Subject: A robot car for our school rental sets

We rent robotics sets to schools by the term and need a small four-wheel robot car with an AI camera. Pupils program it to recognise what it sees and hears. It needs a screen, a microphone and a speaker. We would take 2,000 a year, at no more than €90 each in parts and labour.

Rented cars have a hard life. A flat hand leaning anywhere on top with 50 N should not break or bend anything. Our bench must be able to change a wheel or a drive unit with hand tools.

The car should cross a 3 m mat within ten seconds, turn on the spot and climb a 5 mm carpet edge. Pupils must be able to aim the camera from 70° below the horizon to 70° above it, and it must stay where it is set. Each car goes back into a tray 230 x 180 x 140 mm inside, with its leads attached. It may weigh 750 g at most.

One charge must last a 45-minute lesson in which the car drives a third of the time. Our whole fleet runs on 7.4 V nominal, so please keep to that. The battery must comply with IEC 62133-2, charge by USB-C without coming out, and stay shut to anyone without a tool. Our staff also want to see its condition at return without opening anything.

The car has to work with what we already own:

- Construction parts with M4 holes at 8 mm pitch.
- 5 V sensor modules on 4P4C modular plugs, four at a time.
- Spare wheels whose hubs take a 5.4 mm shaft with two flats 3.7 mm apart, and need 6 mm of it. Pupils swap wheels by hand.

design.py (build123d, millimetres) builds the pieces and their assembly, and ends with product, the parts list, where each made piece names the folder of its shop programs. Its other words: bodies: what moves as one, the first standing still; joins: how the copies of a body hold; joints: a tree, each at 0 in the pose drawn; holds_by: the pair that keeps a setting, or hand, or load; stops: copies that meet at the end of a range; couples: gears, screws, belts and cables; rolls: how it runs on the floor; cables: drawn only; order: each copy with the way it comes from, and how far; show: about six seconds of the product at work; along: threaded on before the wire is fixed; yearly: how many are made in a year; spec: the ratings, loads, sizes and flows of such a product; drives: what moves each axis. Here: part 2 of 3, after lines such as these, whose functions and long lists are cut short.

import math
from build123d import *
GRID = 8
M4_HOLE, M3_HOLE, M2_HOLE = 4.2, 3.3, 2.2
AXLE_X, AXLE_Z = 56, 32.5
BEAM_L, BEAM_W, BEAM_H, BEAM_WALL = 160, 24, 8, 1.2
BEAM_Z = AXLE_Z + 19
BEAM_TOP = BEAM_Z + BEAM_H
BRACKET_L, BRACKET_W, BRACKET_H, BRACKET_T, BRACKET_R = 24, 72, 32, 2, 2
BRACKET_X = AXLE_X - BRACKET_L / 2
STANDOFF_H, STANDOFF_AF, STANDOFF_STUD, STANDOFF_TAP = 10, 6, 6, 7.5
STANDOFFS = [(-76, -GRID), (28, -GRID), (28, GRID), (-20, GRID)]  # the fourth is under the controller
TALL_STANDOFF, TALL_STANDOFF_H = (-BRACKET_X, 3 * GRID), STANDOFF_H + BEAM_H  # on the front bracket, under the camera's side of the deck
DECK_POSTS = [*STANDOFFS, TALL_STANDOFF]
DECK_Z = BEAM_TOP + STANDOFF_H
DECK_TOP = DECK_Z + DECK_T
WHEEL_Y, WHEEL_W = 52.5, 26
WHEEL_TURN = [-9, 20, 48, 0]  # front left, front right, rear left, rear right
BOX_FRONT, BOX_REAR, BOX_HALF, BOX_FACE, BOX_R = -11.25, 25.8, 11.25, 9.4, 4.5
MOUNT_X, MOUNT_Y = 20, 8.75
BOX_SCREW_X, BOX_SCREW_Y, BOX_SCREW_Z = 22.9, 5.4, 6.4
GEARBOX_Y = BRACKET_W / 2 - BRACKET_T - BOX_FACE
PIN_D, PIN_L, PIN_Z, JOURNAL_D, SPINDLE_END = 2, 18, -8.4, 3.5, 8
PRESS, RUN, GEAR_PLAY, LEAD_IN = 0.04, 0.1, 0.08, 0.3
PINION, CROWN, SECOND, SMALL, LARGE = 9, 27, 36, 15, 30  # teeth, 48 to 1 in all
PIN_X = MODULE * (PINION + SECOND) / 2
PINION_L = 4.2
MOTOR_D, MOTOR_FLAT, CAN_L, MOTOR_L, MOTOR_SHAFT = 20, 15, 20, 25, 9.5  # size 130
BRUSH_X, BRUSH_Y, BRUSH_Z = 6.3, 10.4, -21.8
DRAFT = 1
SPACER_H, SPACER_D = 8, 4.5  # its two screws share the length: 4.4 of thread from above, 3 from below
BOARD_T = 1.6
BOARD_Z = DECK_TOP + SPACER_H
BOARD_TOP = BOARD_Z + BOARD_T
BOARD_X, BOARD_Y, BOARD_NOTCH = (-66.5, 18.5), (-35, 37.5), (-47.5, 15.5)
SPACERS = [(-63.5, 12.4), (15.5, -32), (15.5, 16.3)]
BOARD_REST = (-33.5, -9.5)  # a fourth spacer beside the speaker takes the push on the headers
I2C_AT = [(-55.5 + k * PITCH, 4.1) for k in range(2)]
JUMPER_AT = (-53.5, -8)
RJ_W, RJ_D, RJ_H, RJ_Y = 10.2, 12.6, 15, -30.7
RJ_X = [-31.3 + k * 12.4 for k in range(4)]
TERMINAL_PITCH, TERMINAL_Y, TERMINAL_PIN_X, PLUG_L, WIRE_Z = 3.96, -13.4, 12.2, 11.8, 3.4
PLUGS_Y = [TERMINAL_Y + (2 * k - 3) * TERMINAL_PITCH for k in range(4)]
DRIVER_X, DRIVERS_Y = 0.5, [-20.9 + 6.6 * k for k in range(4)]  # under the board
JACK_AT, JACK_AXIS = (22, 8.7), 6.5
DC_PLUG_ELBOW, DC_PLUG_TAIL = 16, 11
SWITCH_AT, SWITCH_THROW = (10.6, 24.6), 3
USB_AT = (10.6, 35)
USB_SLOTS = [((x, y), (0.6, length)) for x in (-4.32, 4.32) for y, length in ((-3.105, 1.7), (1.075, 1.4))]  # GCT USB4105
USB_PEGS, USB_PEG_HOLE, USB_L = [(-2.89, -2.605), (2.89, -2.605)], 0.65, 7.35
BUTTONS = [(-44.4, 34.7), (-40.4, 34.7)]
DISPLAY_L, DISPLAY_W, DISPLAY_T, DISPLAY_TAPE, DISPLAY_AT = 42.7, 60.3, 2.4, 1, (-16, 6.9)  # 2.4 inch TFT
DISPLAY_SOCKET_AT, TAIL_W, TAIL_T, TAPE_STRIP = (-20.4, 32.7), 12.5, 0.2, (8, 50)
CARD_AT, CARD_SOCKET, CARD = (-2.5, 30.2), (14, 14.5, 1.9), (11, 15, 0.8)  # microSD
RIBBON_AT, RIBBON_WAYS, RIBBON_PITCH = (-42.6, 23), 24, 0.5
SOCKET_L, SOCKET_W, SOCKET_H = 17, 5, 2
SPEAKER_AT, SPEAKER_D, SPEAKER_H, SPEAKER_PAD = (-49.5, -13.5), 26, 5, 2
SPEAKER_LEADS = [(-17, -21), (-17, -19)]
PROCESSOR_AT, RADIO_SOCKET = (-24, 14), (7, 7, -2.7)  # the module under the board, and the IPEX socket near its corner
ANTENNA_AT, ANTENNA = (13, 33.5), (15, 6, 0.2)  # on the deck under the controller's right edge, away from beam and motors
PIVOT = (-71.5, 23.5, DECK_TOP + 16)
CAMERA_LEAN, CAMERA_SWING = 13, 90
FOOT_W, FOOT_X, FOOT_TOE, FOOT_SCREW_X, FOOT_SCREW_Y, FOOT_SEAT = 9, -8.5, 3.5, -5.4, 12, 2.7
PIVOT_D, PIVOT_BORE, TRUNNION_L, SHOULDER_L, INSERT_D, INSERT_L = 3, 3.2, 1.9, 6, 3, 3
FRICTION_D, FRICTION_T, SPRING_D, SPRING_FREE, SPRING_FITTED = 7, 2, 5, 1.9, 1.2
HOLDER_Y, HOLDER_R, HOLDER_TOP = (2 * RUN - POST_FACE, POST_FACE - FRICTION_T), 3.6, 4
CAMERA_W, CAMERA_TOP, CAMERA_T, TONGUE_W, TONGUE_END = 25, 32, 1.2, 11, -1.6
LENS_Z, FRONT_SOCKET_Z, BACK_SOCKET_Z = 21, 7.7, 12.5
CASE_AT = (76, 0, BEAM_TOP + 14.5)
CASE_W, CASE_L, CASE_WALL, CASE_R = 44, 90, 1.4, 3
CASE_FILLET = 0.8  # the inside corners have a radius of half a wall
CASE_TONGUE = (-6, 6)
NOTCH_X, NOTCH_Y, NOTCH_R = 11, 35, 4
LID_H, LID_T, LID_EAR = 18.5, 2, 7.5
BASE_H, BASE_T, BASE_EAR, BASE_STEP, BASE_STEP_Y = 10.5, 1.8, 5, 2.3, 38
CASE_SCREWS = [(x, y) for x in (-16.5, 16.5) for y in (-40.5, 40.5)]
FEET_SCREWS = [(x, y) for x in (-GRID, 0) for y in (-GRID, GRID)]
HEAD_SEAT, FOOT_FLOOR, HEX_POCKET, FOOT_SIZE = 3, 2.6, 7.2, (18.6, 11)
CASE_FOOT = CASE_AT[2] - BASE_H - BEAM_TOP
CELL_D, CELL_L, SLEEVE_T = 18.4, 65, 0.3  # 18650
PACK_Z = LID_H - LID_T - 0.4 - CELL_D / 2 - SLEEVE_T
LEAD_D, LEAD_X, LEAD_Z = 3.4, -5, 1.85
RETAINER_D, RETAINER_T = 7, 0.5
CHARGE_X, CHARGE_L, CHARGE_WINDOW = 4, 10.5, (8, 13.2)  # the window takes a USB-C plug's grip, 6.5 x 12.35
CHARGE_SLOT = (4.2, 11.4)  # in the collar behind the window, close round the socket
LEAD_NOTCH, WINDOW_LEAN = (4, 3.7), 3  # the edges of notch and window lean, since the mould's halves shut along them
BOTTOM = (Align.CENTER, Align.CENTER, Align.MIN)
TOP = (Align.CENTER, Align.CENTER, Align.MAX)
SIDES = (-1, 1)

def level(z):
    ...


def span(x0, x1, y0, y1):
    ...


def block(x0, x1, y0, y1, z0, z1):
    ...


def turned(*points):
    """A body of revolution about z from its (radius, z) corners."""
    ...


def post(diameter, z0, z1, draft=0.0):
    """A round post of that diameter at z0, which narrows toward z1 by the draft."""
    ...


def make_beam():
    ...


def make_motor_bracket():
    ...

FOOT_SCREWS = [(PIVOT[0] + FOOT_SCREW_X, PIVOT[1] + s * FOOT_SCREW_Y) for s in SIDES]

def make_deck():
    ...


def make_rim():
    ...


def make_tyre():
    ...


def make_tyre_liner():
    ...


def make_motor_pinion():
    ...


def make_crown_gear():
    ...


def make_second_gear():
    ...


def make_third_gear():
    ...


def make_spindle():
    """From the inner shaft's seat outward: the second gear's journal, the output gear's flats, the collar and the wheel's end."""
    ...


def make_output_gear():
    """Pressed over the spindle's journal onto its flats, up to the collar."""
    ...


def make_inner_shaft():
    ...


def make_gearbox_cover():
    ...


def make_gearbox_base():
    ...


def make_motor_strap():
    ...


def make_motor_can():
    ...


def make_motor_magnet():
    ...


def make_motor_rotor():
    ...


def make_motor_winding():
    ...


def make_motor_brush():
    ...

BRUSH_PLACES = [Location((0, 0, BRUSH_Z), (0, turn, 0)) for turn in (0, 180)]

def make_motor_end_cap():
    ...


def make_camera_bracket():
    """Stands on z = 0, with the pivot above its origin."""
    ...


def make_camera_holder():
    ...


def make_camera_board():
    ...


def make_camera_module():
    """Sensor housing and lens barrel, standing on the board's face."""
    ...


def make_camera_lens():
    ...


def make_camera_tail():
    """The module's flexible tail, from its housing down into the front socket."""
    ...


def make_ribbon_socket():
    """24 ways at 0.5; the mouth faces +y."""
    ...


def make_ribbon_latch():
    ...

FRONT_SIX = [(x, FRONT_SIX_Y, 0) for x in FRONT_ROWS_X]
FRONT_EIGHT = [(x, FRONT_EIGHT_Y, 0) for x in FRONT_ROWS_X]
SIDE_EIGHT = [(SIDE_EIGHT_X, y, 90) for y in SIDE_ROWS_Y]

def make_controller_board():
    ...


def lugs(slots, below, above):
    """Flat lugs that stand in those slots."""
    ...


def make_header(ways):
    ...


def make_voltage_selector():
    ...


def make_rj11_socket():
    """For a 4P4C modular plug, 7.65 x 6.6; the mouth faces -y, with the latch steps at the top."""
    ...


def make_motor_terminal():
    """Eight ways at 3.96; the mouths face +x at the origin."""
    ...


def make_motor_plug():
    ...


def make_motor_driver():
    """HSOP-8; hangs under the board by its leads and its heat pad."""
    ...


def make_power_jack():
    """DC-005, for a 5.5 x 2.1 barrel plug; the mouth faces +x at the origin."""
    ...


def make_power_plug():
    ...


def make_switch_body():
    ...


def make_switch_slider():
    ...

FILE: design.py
def usb_shell(length):
    """A USB type C socket's shell and tongue, from z = 0 up to its mouth."""
    with BuildPart() as shell:
        with BuildSketch():
            RectangleRounded(8.94, 3.2, 1.2)
        extrude(amount=length)
        with BuildSketch(level(length)):
            RectangleRounded(8.34, 2.56, 1)
            Rectangle(6.7, 0.7, mode=Mode.SUBTRACT)
        extrude(amount=-6.2, mode=Mode.SUBTRACT)
    return shell.part


def make_usb_socket():
    """The mouth faces +y."""
    with BuildPart() as socket:
        with Locations(Location((0, -USB_L / 2, 1.6), (-90, 0, 0))):
            add(usb_shell(USB_L))
        add(lugs(USB_SLOTS, 1.2, 1.4))
        with Locations(USB_PEGS):
            add(post(USB_PEG_HOLE - 0.15, -0.7, 0.3))
    return socket.part


def make_button():
    with BuildPart() as button:
        Box(3, 4, 1.5, align=BOTTOM)
        add(post(1.8, 1.5, 2.4))
    return button.part


def make_card_socket():
    """Hangs under the board; the slot for a microSD card faces +y."""
    with BuildPart() as socket:
        Box(*CARD_SOCKET, align=TOP)
        with Locations((0, 2, -1)):
            Box(CARD[0] + RUN, CARD[1], CARD[2] - PRESS, mode=Mode.SUBTRACT)
    return socket.part


def make_memory_card():
    with BuildPart() as card:
        Box(*CARD)
        add(block(CARD[0] / 2 - 1.3, CARD[0], -CARD[1], -1.5, -1, 1), mode=Mode.SUBTRACT)
        fillet(card.edges().filter_by(Axis.Z), 0.5)
    return card.part


def make_display_frame():
    with BuildPart() as frame:
        Box(DISPLAY_L, DISPLAY_W, DISPLAY_T, align=BOTTOM)
        with Locations((0, 0, 1)):
            Box(DISPLAY_L - 1.4, DISPLAY_W - 1.4, DISPLAY_T, align=BOTTOM, mode=Mode.SUBTRACT)
    return frame.part


def make_display_glass():
    with BuildPart() as glass:
        add(block(0.7 - DISPLAY_L / 2, DISPLAY_L / 2 - 0.7, 0.7 - DISPLAY_W / 2, DISPLAY_W / 2 - 0.7, 1, DISPLAY_T))
        add(block(-DISPLAY_L / 2, DISPLAY_L / 2, -DISPLAY_W / 2, 5.5 - DISPLAY_W / 2, DISPLAY_T - 0.6, DISPLAY_T), mode=Mode.SUBTRACT)
    return glass.part


def make_display_tail():
    """Runs under the display and round the board's right edge into a socket on the underside; z = 0 is the board's top"""
    start, turn, end = DISPLAY_AT[1] - DISPLAY_W / 2 + 1, BOARD_Y[1] - 0.3, DISPLAY_SOCKET_AT[1] - 0.4
    high, low = DISPLAY_TAPE, -BOARD_T - 1.15
    with BuildPart() as tail:
        with BuildSketch(Plane.YZ):
            with Locations((turn, (high + low) / 2)):
                Circle((high - low) / 2)
                Circle((high - low) / 2 - TAIL_T, mode=Mode.SUBTRACT)
            add(span(start, turn, low, high), mode=Mode.SUBTRACT)
            add(span(start, turn, high - TAIL_T, high))
            add(span(end, turn, low, low + TAIL_T))
        extrude(amount=TAIL_W / 2, both=True)
    return tail.part


def make_display_tape():
    with BuildPart() as tape:
        Box(*TAPE_STRIP, DISPLAY_TAPE, align=BOTTOM)
    return tape.part


def make_speaker():
    """The magnet's back is at z = 0, and the cone faces down."""
    r = SPEAKER_D / 2
    with BuildPart() as speaker:
        add(turned((0, 0), (5.5, 0), (5.5, -0.8), (r - 1, -1), (r, -1.6), (r, 0.9 - SPEAKER_H), (r - 0.3, 0.9 - SPEAKER_H), (r - 0.3, -SPEAKER_H), (r - 1.5, -SPEAKER_H), (4, 1.6 - SPEAKER_H), (0, 0.8 - SPEAKER_H)))
    return speaker.part


def make_speaker_pad():
    with BuildPart() as pad:
        Cylinder(5, SPEAKER_PAD, align=BOTTOM)
    return pad.part


def make_antenna():
    """A self-adhesive flexible antenna for the processor's Wi-Fi"""
    with BuildPart() as antenna:
        Box(*ANTENNA, align=BOTTOM)
        fillet(antenna.edges().filter_by(Axis.Z), 0.5)
    return antenna.part


# ---------------------------------------------------------------- battery


def case_outline(wall=0.0, notched=True, reach=CASE_L):
    with BuildSketch() as outline:
        RectangleRounded(CASE_W - 2 * wall, CASE_L - 2 * wall, CASE_R - wall)
        if notched:
            with GridLocations(2 * NOTCH_X + 30, 2 * NOTCH_Y + 30, 2, 2):
                RectangleRounded(30 + 2 * wall, 30 + 2 * wall, NOTCH_R + wall, mode=Mode.SUBTRACT)
        Rectangle(2 * CASE_W, 2 * reach, mode=Mode.INTERSECT)
    return outline.sketch


def case_windows():
    """The way out for the lead and the way in for the charging plug, both open to the seam."""
    with BuildSketch(Plane.XZ) as windows:
        for x, size in ((LEAD_X, LEAD_NOTCH), (CHARGE_X, CHARGE_WINDOW)):
            with Locations((x, 0)):
                Trapezoid(*size, 90 - WINDOW_LEAN, align=(Align.CENTER, Align.MIN))
        fillet([v for v in windows.vertices() if v.Y > 1], 1.5)
    return windows.sketch


def inside_corners(room):
    """The sharp outer edges of a room in the case, but for those on the seam."""
    corners, faces = [], [(face, set(face.edges())) for face in room.faces()]
    for edge in room.edges():
        middle = edge @ 0.5
        a, b = (face.normal_at(middle) for face, rim in faces if edge in rim)
        if abs(middle.Z) > RUN and a.get_angle(b) > 45 and not room.is_inside(middle + (a - b) * RUN):
            corners.append(edge)
    return corners


def make_case_lid():
    inside, roof = CASE_W / 2 - CASE_WALL, LID_H - LID_T
    with BuildPart() as lid:
        extrude(case_outline(), LID_H, taper=DRAFT)
        chamfer(lid.faces().sort_by(Axis.Z)[-1].edges(), 0.4)
        extrude(case_outline(notched=False), LID_EAR, taper=DRAFT)
        with BuildPart(mode=Mode.SUBTRACT) as room:
            extrude(case_outline(CASE_WALL), roof, taper=DRAFT)
            fillet(inside_corners(room.part), CASE_FILLET)
            with BuildSketch():  # paired ribs that locate the pack
                with Locations([(sx * inside, sy * y) for sx in SIDES for sy in SIDES for y in (11, 15)]):
                    Rectangle(2.2, 1)
            extrude(amount=roof, taper=-0.5, mode=Mode.SUBTRACT)
        with Locations(CASE_SCREWS):
            add(post(M4_HOLE + 0.3, 0, LID_EAR, DRAFT), mode=Mode.SUBTRACT)
        extrude(Pos(0, CASE_L / 2) * case_windows(), CASE_WALL + 0.5, mode=Mode.SUBTRACT)
        # The collar behind the charging window; its slot comes down over the socket
        end = CASE_L / 2 - CASE_WALL
        extrude(span(CHARGE_X - 5, CHARGE_X + 6, end - 1.2, end + 0.2), roof + 0.2, taper=-0.5)
        with BuildSketch(Plane.XZ.offset(-CASE_L / 2)) as slot:
            with Locations((CHARGE_X, 0)):
                Trapezoid(*CHARGE_SLOT, 90 - DRAFT, align=(Align.CENTER, Align.MIN))
            fillet([v for v in slot.vertices() if v.Y > 1], 1.5)
        extrude(amount=5, mode=Mode.SUBTRACT)
    return lid.part


def hexagon_pocket(dx, dy):
    """Holds an M4 hexagon, flats toward x, at the origin and another so far off."""
    with BuildSketch() as pocket:
        with Locations((0, 0), (dx, dy)):
            RegularPolygon(HEX_POCKET / 2, 6, major_radius=False, rotation=30)
        add(span(0, dx, -2, 2) if dx else span(-HEX_POCKET / 2, HEX_POCKET / 2, 0, dy))
    return pocket.sketch


def make_case_base():
    inside, floor, bed = CASE_W / 2 - CASE_WALL, BASE_T - BASE_H, PACK_Z - CELL_D / 2 - SLEEVE_T
    with BuildPart() as base:
        extrude(case_outline(), BASE_STEP - BASE_H, taper=DRAFT)  # the ends stand clear of the tyres
        extrude(case_outline(reach=BASE_STEP_Y), -BASE_H, taper=DRAFT)
        extrude(case_outline(notched=False), -BASE_EAR, taper=DRAFT)
        with BuildPart(mode=Mode.SUBTRACT) as room:
            extrude(case_outline(CASE_WALL), floor, taper=DRAFT)
            for s in SIDES:  # the steps over the tyres, and the tongues' roots
                extrude(level(floor) * span(-CASE_W, CASE_W, s * (BASE_STEP_Y - CASE_WALL - 0.15), s * CASE_L), BASE_STEP, taper=DRAFT, mode=Mode.SUBTRACT)
                extrude(level(floor) * span(s * (inside - CASE_WALL), s * CASE_W, *CASE_TONGUE), -floor, taper=DRAFT, mode=Mode.SUBTRACT)
            with BuildSketch(level(floor)):  # ribs under the pack
                with GridLocations(1, 5 * GRID, 1, 2):
                    Rectangle(CASE_W, 1.6)
            extrude(amount=bed - floor, taper=DRAFT, mode=Mode.SUBTRACT)
            fillet(inside_corners(room.part), CASE_FILLET)
        for s in SIDES:  # tongues that locate the lid
            extrude(level(floor) * span(s * (inside - CASE_WALL), s * (inside + 0.1), *CASE_TONGUE), 2 - floor, taper=DRAFT)
        # A tongue that closes the collar's slot under the charging socket
        step, end = floor + BASE_STEP - 0.5, CASE_L / 2 - CASE_WALL
        extrude(level(step) * span(CHARGE_X - 2, CHARGE_X + 2, end - 1.3, end + 0.3), 1.8 - step, taper=DRAFT)
        with BuildSketch(level(-BASE_H)):  # feet on the beam
            with Locations([(-GRID / 2, s * GRID) for s in SIDES]):
                RectangleRounded(*FOOT_SIZE, 2)
        extrude(amount=-CASE_FOOT, taper=DRAFT)
        with Locations(FEET_SCREWS):
            add(post(M4_HOLE + 0.2, floor, -BASE_H - CASE_FOOT, DRAFT), mode=Mode.SUBTRACT)
        with Locations(CASE_SCREWS):
            add(post(M4_HOLE + 0.2, 0, -BASE_EAR, DRAFT), mode=Mode.SUBTRACT)
            add(post(RETAINER_D + 0.2, 0, -RETAINER_T - RUN, DRAFT), mode=Mode.SUBTRACT)  # for the washer that keeps the screw in
        # Pockets for the nuts in the feet and for the screws' heads under the ears
        for s in SIDES:
            extrude(Pos(-GRID, s * GRID, FOOT_FLOOR - BASE_H - CASE_FOOT) * hexagon_pocket(GRID, 0), CASE_FOOT, taper=-DRAFT, mode=Mode.SUBTRACT)
        for x, y in CASE_SCREWS:
            extrude(Pos(x, y, -HEAD_SEAT) * hexagon_pocket(0, math.copysign(GRID, y)), HEAD_SEAT - BASE_EAR, taper=-DRAFT, mode=Mode.SUBTRACT)
    return base.part


def make_cell():
    with BuildPart() as cell:
        r = CELL_D / 2
        add(turned((0, 0), (r - 0.4, 0), (r, 0.5), (r, CELL_L - 1.7), (r - 0.4, CELL_L - 1.2), (3.3, CELL_L - 1.2), (3.3, CELL_L), (0, CELL_L)))
    return cell.part


def make_pack_sleeve():
    """Shrinks round the cells' ends and over the protection board."""
    end = CELL_L / 2
    with BuildPart() as sleeve:
        with BuildSketch(Plane.XZ):
            SlotCenterToCenter(CELL_D, CELL_D + 2 * SLEEVE_T)
        extrude(amount=end + 0.2 + SLEEVE_T, both=True)
        add(block(-8, 8, end, end + 2.6 + SLEEVE_T, -7.5, 7.5))
        with BuildSketch(Plane.XZ):
            SlotCenterToCenter(CELL_D, CELL_D)
        extrude(amount=end + 0.2, both=True, mode=Mode.SUBTRACT)
        with BuildSketch(Plane.XZ):  # the other end stays open
            SlotCenterToCenter(CELL_D, CELL_D - 2.5)
        extrude(amount=CELL_L, mode=Mode.SUBTRACT)
        add(block(SLEEVE_T - 8, 8 - SLEEVE_T, end, end + 2.6, SLEEVE_T - 7.5, 7.5 - SLEEVE_T), mode=Mode.SUBTRACT)
        with Locations(Plane.XZ.offset(-end).location * Pos(LEAD_X, LEAD_Z - PACK_Z)):
            Cylinder(LEAD_D / 2 + 0.1, 8, mode=Mode.SUBTRACT)
        add(block(CHARGE_X - 1.8, CHARGE_X + 1.8, end, end + 4, -4.7, 4.7), mode=Mode.SUBTRACT)
    return sleeve.part


def make_pack_link():
    with BuildPart() as link:
        add(block(-CELL_D / 2 - 2.5, CELL_D / 2 + 2.5, -0.2, 0, -3, 3))
    return link.part


def make_pack_tab():
    with BuildPart() as tab:
        add(block(1, CELL_D / 2 + 2.5, 0, 0.2, -2.5, 2.5))
    return tab.part


def make_pack_protection():
    """Protection, balancing and a step-up charger from 5 V to 8.4 V, which reads the thermistor."""
    with BuildPart() as board:
        add(block(-7.5, 7.5, 0.2, 1.2, -7, 7))
        with Locations((-4.5, 0, 4.5), (-1, 0, -0.5)):
            add(block(-2, 2, 1.2, 2.4, -2, 2))
    return board.part


def make_charge_socket():
    """Stands on the pack's board"""
    return usb_shell(CHARGE_L)


def make_lead_tie():
    """Drawn tight round the lead inside the case's wall, where it takes a pull off the pack's joints."""
    with BuildPart() as tie:
        with BuildSketch(Plane.XZ):
            Circle(LEAD_D / 2 + 1)
            add(span(-2, 2, LEAD_D / 2, LEAD_D / 2 + 3.5))  # the head points up, clear of the lid's collar
            Circle(LEAD_D / 2, mode=Mode.SUBTRACT)
        extrude(amount=2.5)
    return tie.part


# ---------------------------------------------------------------- standard parts


def make_button_screw(length):
    """ISO 7380, M4."""
    with BuildPart() as screw:
        with BuildSketch(Plane.XZ):
            with BuildLine():
                Polyline((1.6, 2.2), (0, 2.2), (0, -length), (1.55, -length), (2, 0.48 - length), (2, 0), (3.8, 0), (3.8, 0.33))
                ThreePointArc((3.8, 0.33), (2.85, 1.48), (1.6, 2.2))
            make_face()
        revolve(axis=Axis.Z)
        with BuildSketch(level(2.2)):
            RegularPolygon(1.25, 6, major_radius=False)
        extrude(amount=-1.4, mode=Mode.SUBTRACT)
    return screw.part


def make_hexagon_screw(length):
    """ISO 4017, M4."""
    with BuildPart() as screw:
        with BuildSketch():
            RegularPolygon(3.5, 6, major_radius=False)
        extrude(amount=2.8)
        add(turned((0, 0), (2, 0), (2, 0.48 - length), (1.55, -length), (0, -length)))
    return screw.part


def make_pan_screw(d, length, head, high, point=None):
    """ISO 7045, or a tapping screw with a point of that length."""
    tip = [(0.1 * d, -length), (d / 2, point - length)] if point else [(0.38 * d, -length), (d / 2, 0.12 * d - length)]
    with BuildPart() as screw:
        with BuildSketch(Plane.XZ):
            with BuildLine():
                Polyline((0.3 * head, high), (0, high), (0, -length), *tip, (d / 2, 0), (head / 2, 0), (head / 2, 0.45 * high))
                ThreePointArc((head / 2, 0.45 * high), (0.43 * head, 0.79 * high), (0.3 * head, high))
            make_face()
        revolve(axis=Axis.Z)
        with Locations((0, 0, high)):
            for turn in (0, 90):
                Box(0.52 * head, 0.13 * head, 1.2 * high, rotation=(0, 0, turn), mode=Mode.SUBTRACT)
    return screw.part


def make_countersunk_screw(length):
    """M3, with the head's flat top at z = 0."""
    with BuildPart() as screw:
        add(turned((0, 0), (2.75, 0), (2.75, -0.4), (1.5, -1.65), (1.5, 0.36 - length), (1.14, -length), (0, -length)))
        for turn in (0, 90):
            Box(2.9, 0.7, 2, rotation=(0, 0, turn), mode=Mode.SUBTRACT)
    return screw.part


def make_nut(d, across, high):
    """ISO 4032."""
    with BuildPart() as nut:
        with BuildSketch():
            RegularPolygon(across / 2, 6, major_radius=False)
        extrude(amount=high)
        edge = 0.29 * across
        add(turned((d / 2, 0), (across / 2, 0), (across / 2 + 1.7 * edge / 2, edge / 2), (across / 2 + 1.7 * edge / 2, high - edge / 2), (across / 2, high), (d / 2, high)), mode=Mode.INTERSECT)
    return nut.part


def make_dowel(length):
    """ISO 2338."""
    r = PIN_D / 2
    return turned((0, 0), (r - 0.2, 0), (r, 0.2), (r, length - 0.2), (r - 0.2, length), (0, length))


def ring(bore, diameter, z0, z1):
    return turned((bore / 2, z0), (diameter / 2, z0), (diameter / 2, z1), (bore / 2, z1))


def make_shoulder_screw():
    """M2; the shoulder's end is at z = 0, and the head above it."""
    top = SHOULDER_L + 2
    with BuildPart() as screw:
        add(turned((0, -INSERT_L), (0.76, -INSERT_L), (1, 0.24 - INSERT_L), (1, 0), (PIVOT_D / 2, 0), (PIVOT_D / 2, SHOULDER_L), (SPRING_D / 2, SHOULDER_L), (SPRING_D / 2, top), (0, top)))
        chamfer(screw.faces().sort_by(Axis.Z)[-1].edges(), 0.2)
        with BuildSketch(level(top)):
            RegularPolygon(1, 6, major_radius=False)
        extrude(amount=-1.3, mode=Mode.SUBTRACT)
    return screw.part


def make_insert():
    return ring(2, INSERT_D, -INSERT_L, 0)


def make_wave_washer():
    return ring(3.5, SPRING_D, -SPRING_FITTED - 0.2, 0)


def make_friction_washer():
    return ring(PIVOT_BORE, FRICTION_D, 0, FRICTION_T)


def make_retaining_washer():
    return ring(4, RETAINER_D, 0, RETAINER_T)


def make_standoff(height):
    with BuildPart() as standoff:
        with BuildSketch():
            RegularPolygon(STANDOFF_AF / 2, 6, major_radius=False, rotation=30)
        extrude(amount=height)
        add(post(4, height, height + STANDOFF_STUD))
        chamfer(standoff.faces().sort_by(Axis.Z)[-1].edges(), 0.45)
        add(post(4, 0, STANDOFF_TAP), mode=Mode.SUBTRACT)
    return standoff.part


def make_spacer():
    return ring(2, SPACER_D, 0, SPACER_H)


# ---------------------------------------------------------------- places

CORNERS = {"front left": (-1, -1), "front right": (-1, 1), "rear left": (1, -1), "rear right": (1, 1)}
GEARBOXES = [Plane((sx * AXLE_X, sy * GEARBOX_Y, AXLE_Z), (-sx, 0, 0), (0, sy, 0)).location for sx, sy in CORNERS.values()]
MOTOR_PLACE = Plane((BOX_REAR, 0, 0), (0, 1, 0), (-1, 0, 0)).location
MOTORS = [box * MOTOR_PLACE for box in GEARBOXES]
THIRD_RATIO = -LARGE / SMALL
SECOND_RATIO = -LARGE / SMALL
CROWN_RATIO = -SECOND / PINION
ROTOR_RATIO = -CROWN / PINION


def turning(place, ratio):
    """A shaft's place in each of the four gearboxes, turned as its wheel stands."""
    return [box * place * Rot(0, 0, ratio * turn) for box, turn in zip(GEARBOXES, WHEEL_TURN)]


OUTPUTS = turning(Pos(), 1)
WHEELS = turning(Pos(0, 0, WHEEL_Y - GEARBOX_Y), 1)
THIRDS = turning(Pos(PIN_X, 0), THIRD_RATIO)
SECONDS = turning(Pos(), THIRD_RATIO * SECOND_RATIO)
CROWNS = turning(Pos(PIN_X, 0), THIRD_RATIO * SECOND_RATIO * CROWN_RATIO)
ROTORS = turning(MOTOR_PLACE, THIRD_RATIO * SECOND_RATIO * CROWN_RATIO * ROTOR_RATIO)
HOLDER = Location(PIVOT, (0, -CAMERA_LEAN, 0))
HOLDER_END = HOLDER * Location((0, HOLDER_Y[1], 0), (-90, 0, 0))
CAMERA_BOARD = HOLDER * Plane((CAMERA_T / 2, 0, 0), (0, -1, 0), (-1, 0, 0)).location
LENS = CAMERA_BOARD * Pos(0, LENS_Z, CAMERA_T)
RIBBON_SOCKETS = [Location((*RIBBON_AT, BOARD_TOP), (0, 0, 90)), CAMERA_BOARD * Pos(0, FRONT_SOCKET_Z, CAMERA_T), CAMERA_BOARD * Location((0, BACK_SOCKET_Z, 0), (180, 0, 0)),
                  Location((*DISPLAY_SOCKET_AT, BOARD_Z), (0, 180, 0))]
CASE = Location(CASE_AT)
PACK = CASE * Pos(0, 0, PACK_Z)
DISPLAY = Pos(*DISPLAY_AT, BOARD_TOP + DISPLAY_TAPE)
BRACKET_SCREWS = [(s * BRACKET_X + k * GRID) for s in SIDES for k in SIDES]
BRACKET_UNDER = BEAM_Z - BRACKET_T
UPWARD = Rot(180, 0, 0)
M4_NUT_H, M3_NUT_H = 3.2, 2.4


def on_board(x, y, turn=0):
    return Location((x, y, BOARD_TOP), (0, 0, turn))


# ---------------------------------------------------------------- leads

WIRE_D, SPEAKER_WIRE_D, COAX_D = 1.6, 0.9, 1.13
# From each motor plug, left to right, round the deck to its motor
LEAD_RUNS = {
    "front left": [(36, -27, 86), (43, -35, 87), (45.5, -48, 88.5), (42, -62, 89), (31, -71, 87.5), (14, -72, 85), (3, -69, 78), (-9, -68, 66), (-17.5, -62, 58.5), (-24, -53, 55.5), (-26, -40, 55), (-22, -26, 54.5), (-13, -17.5, 53)],
    "rear left": [(36.5, -17.6, 85), (42.5, -21, 78), (39, -26, 66), (30, -28, 57), (19, -30, 52), (6, -35, 46), (-1.5, -37, 35), (-2, -34, 24), (0.5, -24.5, 17.5), (5.5, -15, 18)],
    "front right": [(38, -9.5, 87), (47, -13, 91), (50, -22, 92), (50, -30, 85), (50, -29, 75), (47, -21, 68), (40, -9, 66.8), (30, 1, 66), (14, 6, 65), (1, 13, 64), (-6, 16.5, 57)],
    "rear right": [(38, -2, 86), (46, -3.5, 87), (50.5, -1, 92), (51, 9, 94.5), (49, 21, 92), (43, 35, 87), (31, 47, 77), (19, 47, 63), (13, 36, 55), (10, 23, 54)],
}
BATTERY_RUN = [(71, 56, 77), (71, 70, 80), (67, 81, 83.5), (57, 85, 86), (45, 80, 86), (34, 70, 84), (26, 60, 77), (26, 47, 68), (32, 35, 64), (37, 21, 63.5), (38, 12.5, 68.5), (38, 9.1, 75)]
# x, z and slope; the fold behind the holder gives the slack for the camera's swing
RIBBON_RUN = [(-67.8, 93.6, -2), (-64.7, 86.6, 0), (-62.2, 91.5, 3), (-58.5, 94, 0), (-52, 87.5, -1.3)]
SPEAKER_RUN = [(-36.4, -16, 77.5), (-33, -20, 77.5), (-28, -23, 76), (-21.5, -22.7, 75.3), (-17.6, -21, 77.3)]
# The loop lets the antenna be plugged in before the controller is laid on its spacers
ANTENNA_RUN = [(13, 27, 73.5), (9.5, 17, 74), (3, 8, 74), (-6.5, 6.5, 74.5), (-14, 11.5, 76)]


def spot(place, *point):
    return (place * Pos(*point)).position


def heading(place, *way):
    return spot(place, *way) - place.position


def through(points, start, end, body="frame"):
    """Way points with their headings, from a first heading to a last."""
    points = [Vector(p) for p in points]
    ways = [Vector(start), *((b - a).normalized() + (c - b).normalized() for a, b, c in zip(points, points[1:], points[2:])), Vector(end)]
    return [[body, [round(v, 2) for v in p], [round(v, 3) for v in w.normalized()]] for p, w in zip(points, ways)]


def cores(run, diameter, step=9, lay=None):
    """The two cores of a twin lead, side by side along a run, or twisted at that length of lay."""
    curve = Edge.make_spline([Vector(p) for p in run])
    count, side, pair = round(curve.length / step), Vector(0, 1, 0), ([], [])
    for k in range(count + 1):
        point, way = curve.position_at(k / count), curve.tangent_at(k / count)
        side = (side - way * side.dot(way)).normalized().rotate(Axis((0, 0, 0), way), 360 * step / lay if lay else 0)
        for core, s in zip(pair, SIDES):
            core.append(point + side * s * diameter / 2)
    return pair


def motor_leads():
    for (corner, run), plug_y in zip(LEAD_RUNS.items(), PLUGS_Y):
        motor, down = MOTORS[list(CORNERS).index(corner)], 1 if run[-1][2] > AXLE_Z else -1
        pair = cores(run, WIRE_D)
        for core, other, s, finish in zip(pair, pair[::-1], SIDES, ("black plastic", "white plastic")):
            clamp = Vector(BOARD_X[1] + 6.1, plug_y + s * TERMINAL_PITCH / 2, BOARD_TOP + WIRE_Z)
            beside = Vector(math.copysign(WIRE_D / 2, core[-1].X - other[-1].X), 0, 0)
            tag = spot(motor, s * BRUSH_X, BRUSH_Y + WIRE_D / 2, BRUSH_Z) + beside
            above = [Vector(tag.X, tag.Y, AXLE_Z + down * 11)] if down > 0 else []
            yield {"d": WIRE_D, "finish": finish, "through": through([clamp, clamp + (PLUG_L - 6, 0, 0), *core, *above, tag], (1, 0, 0), (0, 0, -down))}


def speaker_leads():
    for core, hole, finish in zip(cores(SPEAKER_RUN, SPEAKER_WIRE_D, 2.5, 10), SPEAKER_LEADS, ("red plastic", "black plastic")):
        yield {"d": SPEAKER_WIRE_D, "finish": finish, "through": through([*core, (*hole, BOARD_Z)], core[1] - core[0], (0, 0, 1))}


def battery_lead():
    gland = spot(CASE, LEAD_X, CASE_L / 2, LEAD_Z)
    tail = spot(on_board(*JACK_AT), DC_PLUG_ELBOW, 0, JACK_AXIS - DC_PLUG_TAIL)
    points = [spot(PACK, LEAD_X, CELL_L / 2 + 1.3, LEAD_Z - PACK_Z), gland, *BATTERY_RUN, tail, tail + (0, 0, 2.9)]
    return {"d": LEAD_D, "finish": "black rubber", "through": through(points, (0, 1, 0), (0, 0, 1))}


def antenna_lead():
    feed = (*ANTENNA_AT, DECK_TOP + ANTENNA[2] + COAX_D / 2)
    socket = spot(Pos(*PROCESSOR_AT, BOARD_Z - COAX_D / 2), *RADIO_SOCKET)
    return {"d": COAX_D, "finish": "grey plastic", "through": through([feed, *ANTENNA_RUN, socket], (0, -1, 0), (0, 1, 0))}


def ribbon():
    """The 24 cores of the flat camera cable."""
    board, camera = RIBBON_SOCKETS[0], RIBBON_SOCKETS[2]
    for k in range(RIBBON_WAYS):
        across = (k - (RIBBON_WAYS - 1) / 2) * RIBBON_PITCH
        leaving = [spot(camera, -across, y, 1.05) for y in (-0.4, SOCKET_W / 2 + 0.5)]
        landing = [spot(board, across, y, 1.05) for y in (SOCKET_W / 2 + 0.8, -0.4)]
        arch = [[[x, PIVOT[1] + across, z], [1, 0, slope]] for x, z, slope in RIBBON_RUN]
        down = heading(camera, 0, 1, 0)
        points = [*through(leaving, down, down, "camera"), *(["frame", *p] for p in arch), *through(landing, (1, 0, 0), (1, 0, 0))]
        yield {"d": RIBBON_PITCH, "finish": "white plastic", "through": points}


if __name__ == "__main__":
    bracket, standoff, spacer = make_motor_bracket(), make_standoff(STANDOFF_H), make_spacer()
    rim, tyre, liner = make_rim(), make_tyre(), make_tyre_liner()
    base, cover, strap = make_gearbox_base(), make_gearbox_cover(), make_motor_strap()
    pinion, crown, second, third = make_motor_pinion(), make_crown_gear(), make_second_gear(), make_third_gear()
    output, inner, pin, spindle = make_output_gear(), make_inner_shaft(), make_dowel(PIN_L), make_spindle()
    can, cap, magnet, brush = make_motor_can(), make_motor_end_cap(), make_motor_magnet(), make_motor_brush()
    rotor, winding = make_motor_rotor(), make_motor_winding()
    four, six, eight = make_header(4), make_header(6), make_header(8)
    rj11, plug, button, socket, latch = make_rj11_socket(), make_motor_plug(), make_button(), make_ribbon_socket(), make_ribbon_latch()
    cell, tab, retainer, tape, driver = make_cell(), make_pack_tab(), make_retaining_washer(), make_display_tape(), make_motor_driver()
    m4x14, m4x16, lid_screw, m4_nut = make_button_screw(14), make_button_screw(16), make_hexagon_screw(14), make_nut(4, 7, M4_NUT_H)
    m3x25, m3_nut, m2x8, m2_nut = make_countersunk_screw(25), make_nut(3, 5.5, M3_NUT_H), make_pan_screw(2, 8, 4, 1.6), make_nut(2, 4, 1.6)
    m2x6, box_screw = make_pan_screw(2, 6, 4, 1.6), make_pan_screw(2.2, 13, 4.2, 1.83, 1.76)
    assembly = Compound(children=[
        Pos(0, 0, BEAM_Z + BEAM_H / 2) * make_beam(),  # Beam-1
        *[Location((s * BRACKET_X, 0, BEAM_Z), (0, 0, 90 + 90 * s)) * bracket for s in SIDES],  # Motor bracket
        *[Pos(x, -GRID, BRACKET_UNDER) * UPWARD * m4x14 for x in BRACKET_SCREWS],  # Screw M4x14
        *[Pos(x, y, BEAM_Z) * UPWARD * m4x14 for x, y in STANDOFFS],  # Screw M4x14
        *[Pos(CASE_AT[0] + x, y, BEAM_Z) * UPWARD * m4x14 for x, y in FEET_SCREWS],  # Screw M4x14
        *[Pos(x, GRID, BEAM_TOP) * m4x16 for x in BRACKET_SCREWS],  # Screw M4x16
        *[CASE * Location((x, y, -HEAD_SEAT), (0, 0, 30)) * UPWARD * lid_screw for x, y in CASE_SCREWS],  # Lid screw
        *[CASE * Pos(x, y, -RETAINER_T - RUN) * retainer for x, y in CASE_SCREWS],  # Retaining washer
        *[Pos(x, -GRID, BEAM_TOP) * m4_nut for x in BRACKET_SCREWS],  # Nut M4
        *[Pos(x, GRID, BRACKET_UNDER - M4_NUT_H) * m4_nut for x in BRACKET_SCREWS],  # Nut M4
        *[Pos(x, y, DECK_TOP) * m4_nut for x, y in DECK_POSTS],  # Nut M4
        *[Location((CASE_AT[0] + x, y, BEAM_TOP + FOOT_FLOOR), (0, 0, 30)) * m4_nut for x, y in FEET_SCREWS],  # Nut M4
        *[CASE * Pos(x, y, LID_EAR) * m4_nut for x, y in CASE_SCREWS],  # Nut M4
        *[Pos(x, y, BEAM_TOP) * standoff for x, y in STANDOFFS],  # Standoff

        Pos(*TALL_STANDOFF, BEAM_Z) * make_standoff(TALL_STANDOFF_H),  # Tall standoff-1
        Pos(*TALL_STANDOFF, BRACKET_UNDER) * UPWARD * make_button_screw(8),  # Screw M4x8-1
        Pos(0, 0, DECK_Z) * make_deck(),  # Deck-1
        *[box * base for box in GEARBOXES],  # Gearbox base
        *[box * cover for box in GEARBOXES],  # Gearbox cover
        *[box * strap for box in GEARBOXES],  # Motor strap
        *[box * Pos(PIN_X, 0, PIN_Z) * pin for box in GEARBOXES],  # Gear pin
        *[box * Pos(BOX_SCREW_X, s * BOX_SCREW_Y, BOX_SCREW_Z) * box_screw for box in GEARBOXES for s in SIDES],  # Gearbox screw
        *[box * Pos(MOUNT_X, s * MOUNT_Y, BOX_FACE + BRACKET_T) * m3x25 for box in GEARBOXES for s in SIDES],  # Screw M3x25
        *[box * Pos(MOUNT_X, s * MOUNT_Y, -BOX_FACE - M3_NUT_H) * m3_nut for box in GEARBOXES for s in SIDES],  # Nut M3
        *[place * can for place in MOTORS],  # Motor can
        *[place * cap for place in MOTORS],  # Motor end cap
        *[place * Rot(0, 0, turn) * magnet for place in MOTORS for turn in (0, 180)],  # Motor magnet
        *[place * at * brush for place in MOTORS for at in BRUSH_PLACES],  # Motor brush
        *[place * rotor for place in ROTORS],  # Motor rotor
        *[place * winding for place in ROTORS],  # Motor winding
        *[place * Pos(0, 0, MOTOR_SHAFT - PINION_L) * pinion for place in ROTORS],  # Motor pinion
        *[place * crown for place in CROWNS],  # Crown gear
        *[place * second for place in SECONDS],  # Second gear
        *[place * third for place in THIRDS],  # Third gear
        *[place * output for place in OUTPUTS],  # Output gear
        *[place * inner for place in OUTPUTS],  # Inner shaft
        *[place * spindle for place in OUTPUTS],  # Spindle
        *[place * rim for place in WHEELS],  # Rim
        *[place * tyre for place in WHEELS],  # Tyre
        *[place * liner for place in WHEELS],  # Tyre liner
        *[Pos(x, y, DECK_TOP) * spacer for x, y in (*SPACERS, BOARD_REST)],  # Board spacer
        *[Pos(x, y, DECK_Z) * UPWARD * m2x6 for x, y in (*SPACERS, BOARD_REST)],  # Screw M2x6
        *[on_board(x, y) * m2x6 for x, y in SPACERS],  # Screw M2x6
        Pos(0, 0, BOARD_Z) * make_controller_board(),  # Controller board-1
        on_board(*FRONT_SIX[0]) * six,  # Ground header short-1
        on_board(*FRONT_SIX[1]) * six,  # Supply header short-1
        on_board(*FRONT_SIX[2]) * six,  # Signal header short-1
        *[on_board(*rows[0]) * eight for rows in (FRONT_EIGHT, SIDE_EIGHT)],  # Ground header
        *[on_board(*rows[1]) * eight for rows in (FRONT_EIGHT, SIDE_EIGHT)],  # Supply header
        *[on_board(*rows[2]) * eight for rows in (FRONT_EIGHT, SIDE_EIGHT)],  # Signal header
        *[on_board(*at) * four for at in I2C_AT],  # I2C header
        on_board(*JUMPER_AT) * make_voltage_selector(),  # Voltage selector-1
        *[on_board(x, RJ_Y) * rj11 for x in RJ_X],  # RJ11 socket
        on_board(BOARD_X[1], TERMINAL_Y) * make_motor_terminal(),  # Motor terminal-1
        *[on_board(BOARD_X[1], y) * plug for y in PLUGS_Y],  # Motor plug
        *[Pos(DRIVER_X, y, BOARD_Z) * driver for y in DRIVERS_Y],  # Motor driver
        on_board(*JACK_AT) * make_power_jack(),  # Power jack-1
        on_board(*JACK_AT) * Pos(0, 0, JACK_AXIS) * make_power_plug(),  # Power plug-1
        on_board(*SWITCH_AT) * make_switch_body(),  # Power switch-1
        on_board(*SWITCH_AT) * Pos(0, SWITCH_THROW / 2) * make_switch_slider(),  # Switch slider-1
        on_board(*USB_AT) * make_usb_socket(),  # USB socket-1
        *[on_board(*at) * button for at in BUTTONS],  # Button
        Pos(*CARD_AT, BOARD_Z) * make_card_socket(),  # Card socket-1
        Pos(*CARD_AT, BOARD_Z) * Pos(0, 2, -1) * make_memory_card(),  # Memory card-1
        *[place * socket for place in RIBBON_SOCKETS],  # Ribbon socket
        *[place * latch for place in RIBBON_SOCKETS],  # Ribbon latch
        *[on_board(*DISPLAY_AT) * Pos(s * 2 * TAPE_STRIP[0], 0) * tape for s in SIDES],  # Display tape
        on_board(DISPLAY_SOCKET_AT[0], 0) * make_display_tail(),  # Display tail-1
        DISPLAY * make_display_frame(),  # Display frame-1
        DISPLAY * make_display_glass(),  # Display glass-1
        Pos(*SPEAKER_AT, BOARD_Z - SPEAKER_PAD) * make_speaker_pad(),  # Speaker pad-1
        Pos(*SPEAKER_AT, BOARD_Z - SPEAKER_PAD) * make_speaker(),  # Speaker-1
        Pos(*ANTENNA_AT, DECK_TOP) * make_antenna(),  # Antenna-1
        Pos(*PIVOT[:2], DECK_TOP) * make_camera_bracket(),  # Camera bracket-1
        *[Pos(x, y, DECK_Z) * UPWARD * m2x8 for x, y in FOOT_SCREWS],  # Screw M2x8
        *[Location((x, y, DECK_TOP + FOOT_SEAT), (0, 0, 30)) * m2_nut for x, y in FOOT_SCREWS],  # Nut M2
        HOLDER * make_camera_holder(),  # Camera holder-1
        HOLDER_END * make_insert(),  # Pivot insert-1
        HOLDER_END * make_friction_washer(),  # Friction washer-1
        HOLDER_END * Pos(0, 0, SHOULDER_L) * make_wave_washer(),  # Wave washer-1
        HOLDER_END * make_shoulder_screw(),  # Pivot screw-1
        CAMERA_BOARD * make_camera_board(),  # Camera board-1
        LENS * make_camera_module(),  # Camera module-1
        LENS * make_camera_lens(),  # Camera lens-1
        LENS * make_camera_tail(),  # Camera tail-1
        CASE * make_case_base(),  # Case base-1
        CASE * make_case_lid(),  # Case lid-1
        PACK * make_pack_sleeve(),  # Pack sleeve-1
        *[PACK * Location((s * CELL_D / 2, s * CELL_L / 2, 0), (90 * s, 0, 0)) * cell for s in SIDES],  # Cell
        PACK * Pos(0, -CELL_L / 2) * make_pack_link(),  # Pack link-1
        *[PACK * Location((0, CELL_L / 2, 0), (0, turn, 0)) * tab for turn in (0, 180)],  # Pack tab
        PACK * Pos(0, CELL_L / 2) * make_pack_protection(),  # Pack protection-1
        PACK * Location((CHARGE_X, CELL_L / 2 + 1.2, 0), (-90, 0, 90)) * make_charge_socket(),  # Charge socket-1
        CASE * Pos(LEAD_X, CASE_L / 2 - CASE_WALL - 0.2, LEAD_Z) * make_lead_tie(),  # Lead tie-1
    ])


def made(name, material, finish, **more):
    return {name: {"folder": name.lower().replace(" ", "_"), "material": material, "finish": finish, **more}}


def bought(name, article, finish, material, grams, **more):
    return {name: {"bought": article, "finish": finish, "material": material, "grams": grams, **more}}


def copies(name, *numbers):
    return [f"{name}-{n}" for n in numbers]


def thread(male, d, pitch, start, end):
    return {"male": male, "d": d, "pitch": pitch, "from": [0, 0, start], "to": [0, 0, end]}


def hinge(name, place):
    return {"name": name, "type": "hinge", "on": "frame", "moves": name, "at": list(place.position), "axis": list(heading(place, 0, 0, 1))}


def put(names, way=None, travel=30, **more):
    return {"put": names, **({"from": [round(v, 4) for v in way], "travel": travel} if way else {}), **more}


def gearmotor_steps(n):
    box = GEARBOXES[n - 1]
    out, rearward = heading(box, 0, 0, 1), heading(box, 1, 0, 0)
    motor = [f"{part}-{n}" for part in ("Motor can", "Motor end cap", "Motor rotor", "Motor winding")]
    motor += [*copies("Motor magnet", 2 * n - 1, 2 * n), *copies("Motor brush", 2 * n - 1, 2 * n)]
    return [
        {"group": f"motor {n}", "steps": [put(motor), put([f"Motor pinion-{n}"], -rearward, 8)]},
        {"group": f"axle {n}", "steps": [put([f"Spindle-{n}"]), put([f"Output gear-{n}"], -out)]},
        {"group": f"gearmotor {n}", "steps": [
            put([f"Gearbox base-{n}"]),
            *(put([f"{part}-{n}"], out) for part in ("Gear pin", "Inner shaft", "Crown gear", "Second gear")),
            *(put([part], out) for part in (f"@motor {n}", f"Third gear-{n}", f"@axle {n}", f"Gearbox cover-{n}")),
            put(copies("Gearbox screw", 2 * n - 1, 2 * n), out),
            put([f"Motor strap-{n}"], rearward),
        ]},
        put([f"@gearmotor {n}"], path=[list(-out * 2.5), list(-rearward * 4), [0, 0, -40]]),
        put(copies("Nut M3", 2 * n - 1, 2 * n), DOWN),
        put(copies("Screw M3x25", 2 * n - 1, 2 * n), out),
    ]


def wheel_steps(n):
    out = heading(GEARBOXES[n - 1], 0, 0, 1)
    return [
        {"group": f"wheel {n}", "steps": [put([f"Rim-{n}"]), put([f"Tyre liner-{n}"], out), put([f"Tyre-{n}"], out)]},
        put([f"@wheel {n}"], out),
    ]


MOTOR = "130 brushed DC motor 6 V 9600 rpm"
BATTERY = "battery pack 2 x 18650 7.4 V 2200 mAh 10 A with protection board, thermistor and USB-C charger"
SCREEN = "2.4 inch TFT display 320 x 240 3.3 V"
SENSOR = "OV2640 camera module 2 MP"
SWITCH = "slide switch SPDT 5 A"
FFC = "FFC socket 24 ways 0.5 mm"
WHEEL_NUMBERS = dict(enumerate(CORNERS, 1))
UP, DOWN = (0, 0, 1), (0, 0, -1)
SOLDERED = [
    "Ground header short-1", "Supply header short-1", "Signal header short-1", *copies("Ground header", 1, 2), *copies("Supply header", 1, 2),
    *copies("Signal header", 1, 2), *copies("I2C header", 1, 2), "Voltage selector-1", *copies("RJ11 socket", 1, 2, 3, 4), "Motor terminal-1",
    "Power jack-1", "USB socket-1", *copies("Button", 1, 2),
]
CAMERA_FRONT, CAMERA_UP = heading(HOLDER, -1, 0, 0), heading(HOLDER, 0, 0, 1)

product = {
    "name": "Four-wheel-drive AI camera robot car",
    "yearly": 2000,
    "pieces": {
        **made("Beam", "aluminium 6063-T6", "#d9541a anodised aluminium"),
        **made("Motor bracket", "aluminium 5052-H32", "#c4440f anodised aluminium"),
        **made("Deck", "acrylic", "clear"),
        **made("Rim", "ABS", "#f7e02a plastic"),
        **made("Tyre", "rubber NR", "black rubber"),
        **made("Tyre liner", "foam", "dark grey foam"),
        **made("Gearbox base", "ABS", "#f7d81e plastic"),
        **made("Gearbox cover", "ABS", "#f7d81e plastic"),
        **made("Motor strap", "PVC", "clear", flexible=True),
        **made("Motor pinion", "acetal (POM)", "white plastic"),
        **made("Crown gear", "acetal (POM)", "white plastic"),
        **made("Second gear", "acetal (POM)", "white plastic"),
        **made("Third gear", "acetal (POM)", "white plastic"),
        **made("Output gear", "acetal (POM)", "white plastic"),
        **made("Inner shaft", "acetal (POM)", "white plastic"),
        # The spindle alone carries the overhung wheel's moment across the second gear, so it is hardened and tempered as a class 10.9 screw is
        **made("Spindle", "bolt steel 23MnB4", "zinc steel"),
        # Both boards get their black from the solder mask
        **made("Controller board", "FR4", "black plastic"),
        **made("Camera board", "FR4", "black plastic"),
        **made("Camera bracket", "ABS", "white plastic"),
        **made("Camera holder", "ABS", "white plastic"),
        **made("Case base", "PC", "clear"),
        **made("Case lid", "PC", "clear"),
        **bought("Motor can", MOTOR, "zinc steel", "steel", 6.5),
        **bought("Motor end cap", MOTOR, "black plastic", "PA6", 1),
        **bought("Motor magnet", MOTOR, "dark grey paint", "ferrite", 1.9),
        **bought("Motor brush", MOTOR, "brass", "phosphor bronze", 0.07),
        **bought("Motor rotor", MOTOR, "steel", "steel", 4.5),
        **bought("Motor winding", MOTOR, "copper", "copper", 2),
        **bought("Ground header short", "socket strip 1 x 6 2.54 mm black", "black plastic", "PBT-GF30", 0.4),
        **bought("Supply header short", "socket strip 1 x 6 2.54 mm red", "#d8283c plastic", "PBT-GF30", 0.4),
        **bought("Signal header short", "socket strip 1 x 6 2.54 mm yellow", "#f5e550 plastic", "PBT-GF30", 0.4),
        **bought("Ground header", "socket strip 1 x 8 2.54 mm black", "black plastic", "PBT-GF30", 0.55),
        **bought("Supply header", "socket strip 1 x 8 2.54 mm red", "#d8283c plastic", "PBT-GF30", 0.55),
        **bought("Signal header", "socket strip 1 x 8 2.54 mm yellow", "#f5e550 plastic", "PBT-GF30", 0.55),
        **bought("I2C header", "socket strip 1 x 4 2.54 mm white", "white plastic", "PBT-GF30", 0.3),
        **bought("Voltage selector", "pin header 1 x 3 2.54 mm with jumper", "black plastic", "PBT-GF30", 0.3),
        **bought("RJ11 socket", "modular socket 4P4C", "black plastic", "PBT-GF30", 1.6),
        **bought("Motor terminal", "terminal header 8 ways 3.96 mm 8 A", "#f58a3c plastic", "PA6", 2.6),
        **bought("Motor plug", "screw terminal plug 2 ways 3.96 mm 8 A", "#fba04c plastic", "PA6", 1.8),
        **bought("Motor driver", "DRV8231A H-bridge chip 3.7 A with current limit", "black plastic", "bakelite", 0.08),
        **bought("Power jack", "DC jack 5.5 x 2.1 10 A", "black plastic", "PBT-GF30", 1.5),
        **bought("Power plug", "DC plug 5.5 x 2.1 right angle 10 A", "black plastic", "PVC", 3.5),
        **bought("Power switch", SWITCH, "nickel", "steel", 1),
        **bought("Switch slider", SWITCH, "black plastic", "acetal (POM)", 0.2),
        **bought("USB socket", "USB type C socket", "nickel", "stainless steel 304", 0.7),
        **bought("Button", "tactile button 3 x 4 mm", "dark grey plastic", "PA6", 0.05),
        **bought("Card socket", "microSD socket", "nickel", "stainless steel 304", 0.5),
        **bought("Memory card", "microSD card", "black plastic", "PC", 0.25),
        **bought("Ribbon socket", FFC, "#f0ead8 plastic", "PA6", 0.25),
        **bought("Ribbon latch", FFC, "black plastic", "PA6", 0.05),
        **bought("Display frame", SCREEN, "white plastic", "PC", 3.5),
        **bought("Display glass", SCREEN, "#3c3c46 plastic", "glass", 7.5),
        **bought("Display tail", SCREEN, "#c8782c plastic", "copper", 0.4, flexible=True),
        **bought("Display tape", "double-sided foam tape 1 mm", "black foam", "foam", 0.06),
        **bought("Speaker", "speaker 26 mm 8 ohm 1 W", "black plastic", "ABS", 4.5),
        **bought("Speaker pad", "double-sided foam pad 10 x 2", "black foam", "foam", 0.03),
        **bought("Antenna", "self-adhesive flexible antenna 2.4 GHz 15 x 6 with coaxial lead and IPEX plug", "black plastic", "copper", 0.05, flexible=True),
        **bought("Camera module", SENSOR, "black plastic", "PC", 0.6),
        **bought("Camera lens", SENSOR, "clear", "glass", 0.002),
        **bought("Camera tail", SENSOR, "#dc9660 plastic", "copper", 0.05),
        **bought("Cell", BATTERY, "#a0508c plastic", "steel", 44),
        **bought("Pack sleeve", BATTERY, "#e8622a plastic", "PVC", 2.5, flexible=True),
        **bought("Pack link", BATTERY, "nickel", "nickel silver", 0.25),
        **bought("Pack tab", BATTERY, "nickel", "nickel silver", 0.1),
        **bought("Pack protection", BATTERY, "dark green plastic", "FR4", 1),
        **bought("Charge socket", BATTERY, "nickel", "stainless steel 304", 0.9),
        **bought("Lead tie", "cable tie 2.5 mm", "white plastic", "PA6", 0.08, flexible=True),
        # The studs have a locking patch too, so their nuts are run down to 0.1 N m only, which puts 7 MPa on the acrylic
        **{name: piece for kind, high, grams in (("Standoff", STANDOFF_H, 2.4), ("Tall standoff", TALL_STANDOFF_H, 4.5)) for name, piece in bought(
            kind, f"hexagon standoff M4 x {high} male-female with nylon patch", "brass", "brass C360", grams,
            threads=[thread(True, 4, 0.7, high, high + STANDOFF_STUD), thread(False, 4, 0.7, 0, STANDOFF_TAP)]).items()},
        **bought("Board spacer", "nylon spacer M2 x 8 tapped", "white plastic", "PA6", 0.12, threads=[thread(False, 2, 0.4, 0, SPACER_H)]),
        **bought("Wave washer", f"multi-turn wave spring 3.5 x {SPRING_D} x {SPRING_FREE}, 13 N/mm", "steel", "stainless spring steel 301", 0.03, flexible=True),
        **bought("Friction washer", f"nylon spacer washer {PIVOT_BORE} x {FRICTION_D} x {FRICTION_T}", "white plastic", "PA6", 0.07),
        **bought("Pivot screw", f"shoulder screw {PIVOT_D} x {SHOULDER_L} M2 with nylon patch", "steel", "stainless steel 303", 0.7, threads=[thread(True, 2, 0.4, 0, -INSERT_L)]),
        "Pivot insert": {"bought": f"INSERT M2x{INSERT_L}"},
        **bought("Retaining washer", "nylon screw retaining washer M4", "white plastic", "PA6", 0.02, threads=[thread(False, 4, 0.7, 0, RETAINER_T)]),
        "Gear pin": {"bought": f"ISO2338 {PIN_D}x{PIN_L}"},
        # The machine screws are ordered with a nylon locking patch, since liquid threadlocker crazes deck and case
        **{f"Screw {size}": {"bought": f"ISO7380 {size}", "finish": "nickel"} for size in ("M4x8", "M4x14", "M4x16")},
        "Lid screw": {"bought": "ISO4017 M4x14", "finish": "nickel"},
        **bought("Screw M3x25", "countersunk screw M3 x 25 with cross recess and nylon patch", "zinc steel", "steel", 1.2, threads=[thread(True, 3, 0.5, -1.65, -25)]),
        **{f"Screw {size}": {"bought": f"ISO7045 {size}"} for size in ("M2x8", "M2x6")},
        **{f"Nut {size}": {"bought": f"ISO4032 {size}"} for size in ("M4", "M3", "M2")},
        "Gearbox screw": {"bought": "TAPPING 2.2x13"},
    },
    "bodies": {
        "frame": ["Beam-1"],
        "camera": ["Camera holder-1", "Pivot insert-1", "Pivot screw-1", "Wave washer-1", "Friction washer-1", "Camera board-1", "Camera module-1", "Camera lens-1", "Camera tail-1", *copies("Ribbon socket", 2, 3), *copies("Ribbon latch", 2, 3)],
        "power switch": ["Switch slider-1"],
        **{f"{corner} {shaft}": [f"{part}-{n}" for part in parts] for n, corner in WHEEL_NUMBERS.items() for shaft, parts in {
            "wheel": ("Output gear", "Inner shaft", "Spindle", "Rim", "Tyre liner", "Tyre"),
            "third gear": ("Third gear",),
            "second gear": ("Second gear",),
            "crown gear": ("Crown gear",),
            "rotor": ("Motor rotor", "Motor winding", "Motor pinion"),
        }.items()},
    },
    "joins": [
        # The tyre is stretched over the rim's ridges and holds by its own tension
        *([f"{a}-{n}", f"{b}-{n}", how] for n in WHEEL_NUMBERS for a, b, how in (
            ("Gear pin", "Gearbox base", "press"), ("Motor pinion", "Motor rotor", "press"), ("Spindle", "Inner shaft", "press"),
            ("Spindle", "Output gear", "press"), ("Rim", "Spindle", "press"), ("Tyre", "Rim", "press"),
            ("Gearbox cover", "Motor strap", "snap"), ("Gearbox base", "Motor strap", "snap"))),
        *([part, "Controller board-1", "solder"] for part in (*SOLDERED, "Power switch-1", *copies("Ribbon socket", 1, 4), "Card socket-1", *copies("Motor driver", *WHEEL_NUMBERS))),
        *([part, "Camera board-1", "solder"] for part in copies("Ribbon socket", 2, 3)),
        # Plugs and card are held by their contact springs and latches, and come out by hand
        *([part, "Motor terminal-1", "press"] for part in copies("Motor plug", *WHEEL_NUMBERS)),
        ["Power plug-1", "Power jack-1", "press"], ["Memory card-1", "Card socket-1", "press"],
        *(["Pack link-1", cell, "weld"] for cell in copies("Cell", 1, 2)),
        ["Pack tab-1", "Cell-2", "weld"], ["Pack tab-2", "Cell-1", "weld"],
        *([part, "Pack protection-1", "solder"] for part in (*copies("Pack tab", 1, 2), "Charge socket-1")),
        # Display, speaker, antenna and camera module are stuck on with tape; only the camera board's tongue takes liquid glue
        *([tape, part, "glue"] for tape in copies("Display tape", 1, 2) for part in ("Controller board-1", "Display frame-1")),
        ["Speaker pad-1", "Controller board-1", "glue"], ["Speaker-1", "Speaker pad-1", "glue"], ["Antenna-1", "Deck-1", "glue"],
        ["Camera module-1", "Camera board-1", "glue"], ["Camera board-1", "Camera holder-1", "glue"],
        ["Pivot insert-1", "Camera holder-1", "press"],
    ],
    "joints": [
        *(hinge(f"{corner} {shaft}", places[n - 1]) for n, corner in WHEEL_NUMBERS.items() for shaft, places in {
            "wheel": OUTPUTS, "third gear": THIRDS, "second gear": SECONDS, "crown gear": CROWNS, "rotor": ROTORS}.items()),
        {"name": "camera tilt", "type": "hinge", "on": "frame", "moves": "camera", "at": list(PIVOT), "axis": [0, 1, 0],
         "range": [CAMERA_LEAN - CAMERA_SWING, CAMERA_LEAN + CAMERA_SWING], "holds_by": ["Friction washer-1", "Camera bracket-1"]},
        {"name": "power switch", "type": "slide", "on": "frame", "moves": "power switch", "at": [*SWITCH_AT, BOARD_TOP + 4], "axis": [0, 1, 0],
         "range": [-SWITCH_THROW, 0], "holds_by": ["Switch slider-1", "Power switch-1"]},
    ],
    "stops": [
        *({"joint": "camera tilt", "at": CAMERA_LEAN + s * CAMERA_SWING, "between": ["Camera holder-1", "Camera bracket-1"]} for s in SIDES),
        *({"joint": "power switch", "at": end, "between": ["Switch slider-1", "Power switch-1"]} for end in (-SWITCH_THROW, 0)),
    ],
    # The gears are greased as the box is closed
    "couples": [
        {"follows": f"{corner} {fast}", "drive": f"{corner} {slow}", "ratio": ratio, "between": [f"{pinion}-{n}", f"{wheel}-{n}"]}
        for n, corner in WHEEL_NUMBERS.items() for fast, slow, ratio, pinion, wheel in (
            ("third gear", "wheel", THIRD_RATIO, "Third gear", "Output gear"),
            ("second gear", "third gear", SECOND_RATIO, "Second gear", "Third gear"),
            ("crown gear", "second gear", CROWN_RATIO, "Crown gear", "Second gear"),
            ("rotor", "crown gear", ROTOR_RATIO, "Motor pinion", "Crown gear"))
    ],
    "drives": [{"joint": f"{corner} wheel", "by": [f"Motor can-{n}", f"Motor rotor-{n}"], "rated": 0.03, "peak": 0.08, "speed": 1200} for n, corner in WHEEL_NUMBERS.items()],
    "rolls": {"along": [-1, 0, 0], "wheels": [[f"{corner} wheel", f"Tyre-{n}"] for n, corner in WHEEL_NUMBERS.items()]},
    # Rails: the pack gives 7.4 V, 10 A through the 3.4 mm lead, plug, jack, fuse F1 and the transistors Q1 and Q2, which the power switch
    #   turns on and which block a reversed supply. It is charged at its own USB-C socket. The most that all loads take together is 9.1 A:
    #   VM 7.4 V for 4 x 1.3 A; +5V 2 A from the step-down converter U1 (1.6 A); VSERVO 5 V 3 A from the converter U3, for the servo row alone (2.3 A).
    #   +5V feeds the processor A1, the amplifier, +3V3 0.8 A from the regulator U2, and through the 0.5 A limiters U9 and U10 the ports and the pin headers.
    #   +1V8 comes from A1, for the camera's and display's signals. USB feeds +5V through a diode, and never the motors or servos.
    # Motors: one DRV8231A each (U13 to U16), limited to 1.3 A, through a motor plug and a black and white lead; a 0.6 A resetting fuse saves a jammed motor.
    #   The PWM chip U4 sets their inputs at 1.5 kHz, and is held off until A1 runs; A1 reads the pack by U12 and keeps the mean to 6 V. There are no brakes or encoders.
    # Servo row: PWM chip U5, at 50 Hz. Ports and pin headers: to A1 through the level shifter U11, which takes 5 V signals.
    # Camera: parallel port of A1, through the ribbon, which is one flat cable drawn as its 24 cores
    # Speaker: amplifier U7, through the twisted lead. Antenna: the IPEX socket on A1, through its coaxial lead.
    # Display: its tail, latched into a socket under the controller. I2S microphone U8, memory card, buttons and the USB bridge U6: tracks on the controller.
    #   The TVS array U17 clamps both USB data lines at their socket.
    "cables": [*motor_leads(), battery_lead(), *speaker_leads(), *ribbon(), antenna_lead()],
    "order": [
        put(["Beam-1"]),
        put(copies("Motor bracket", 1, 2), DOWN),
        put(copies("Screw M4x14", 1, 2, 3, 4), DOWN),
        put(copies("Nut M4", 1, 2, 3, 4), UP),
        put(copies("Screw M4x16", 1, 2, 3, 4), UP),
        put(copies("Nut M4", 5, 6, 7, 8), DOWN),
        put([*copies("Standoff", 1, 2, 3, 4), "Tall standoff-1"], UP),
        put([*copies("Screw M4x14", 5, 6, 7, 8), "Screw M4x8-1"], DOWN),
        put(["Case base-1"], UP),
        put(copies("Nut M4", 14, 15, 16, 17), UP),
        put(copies("Screw M4x14", 9, 10, 11, 12), DOWN),
        put(copies("Lid screw", 1, 2, 3, 4), DOWN),
        put(copies("Retaining washer", 1, 2, 3, 4), UP),
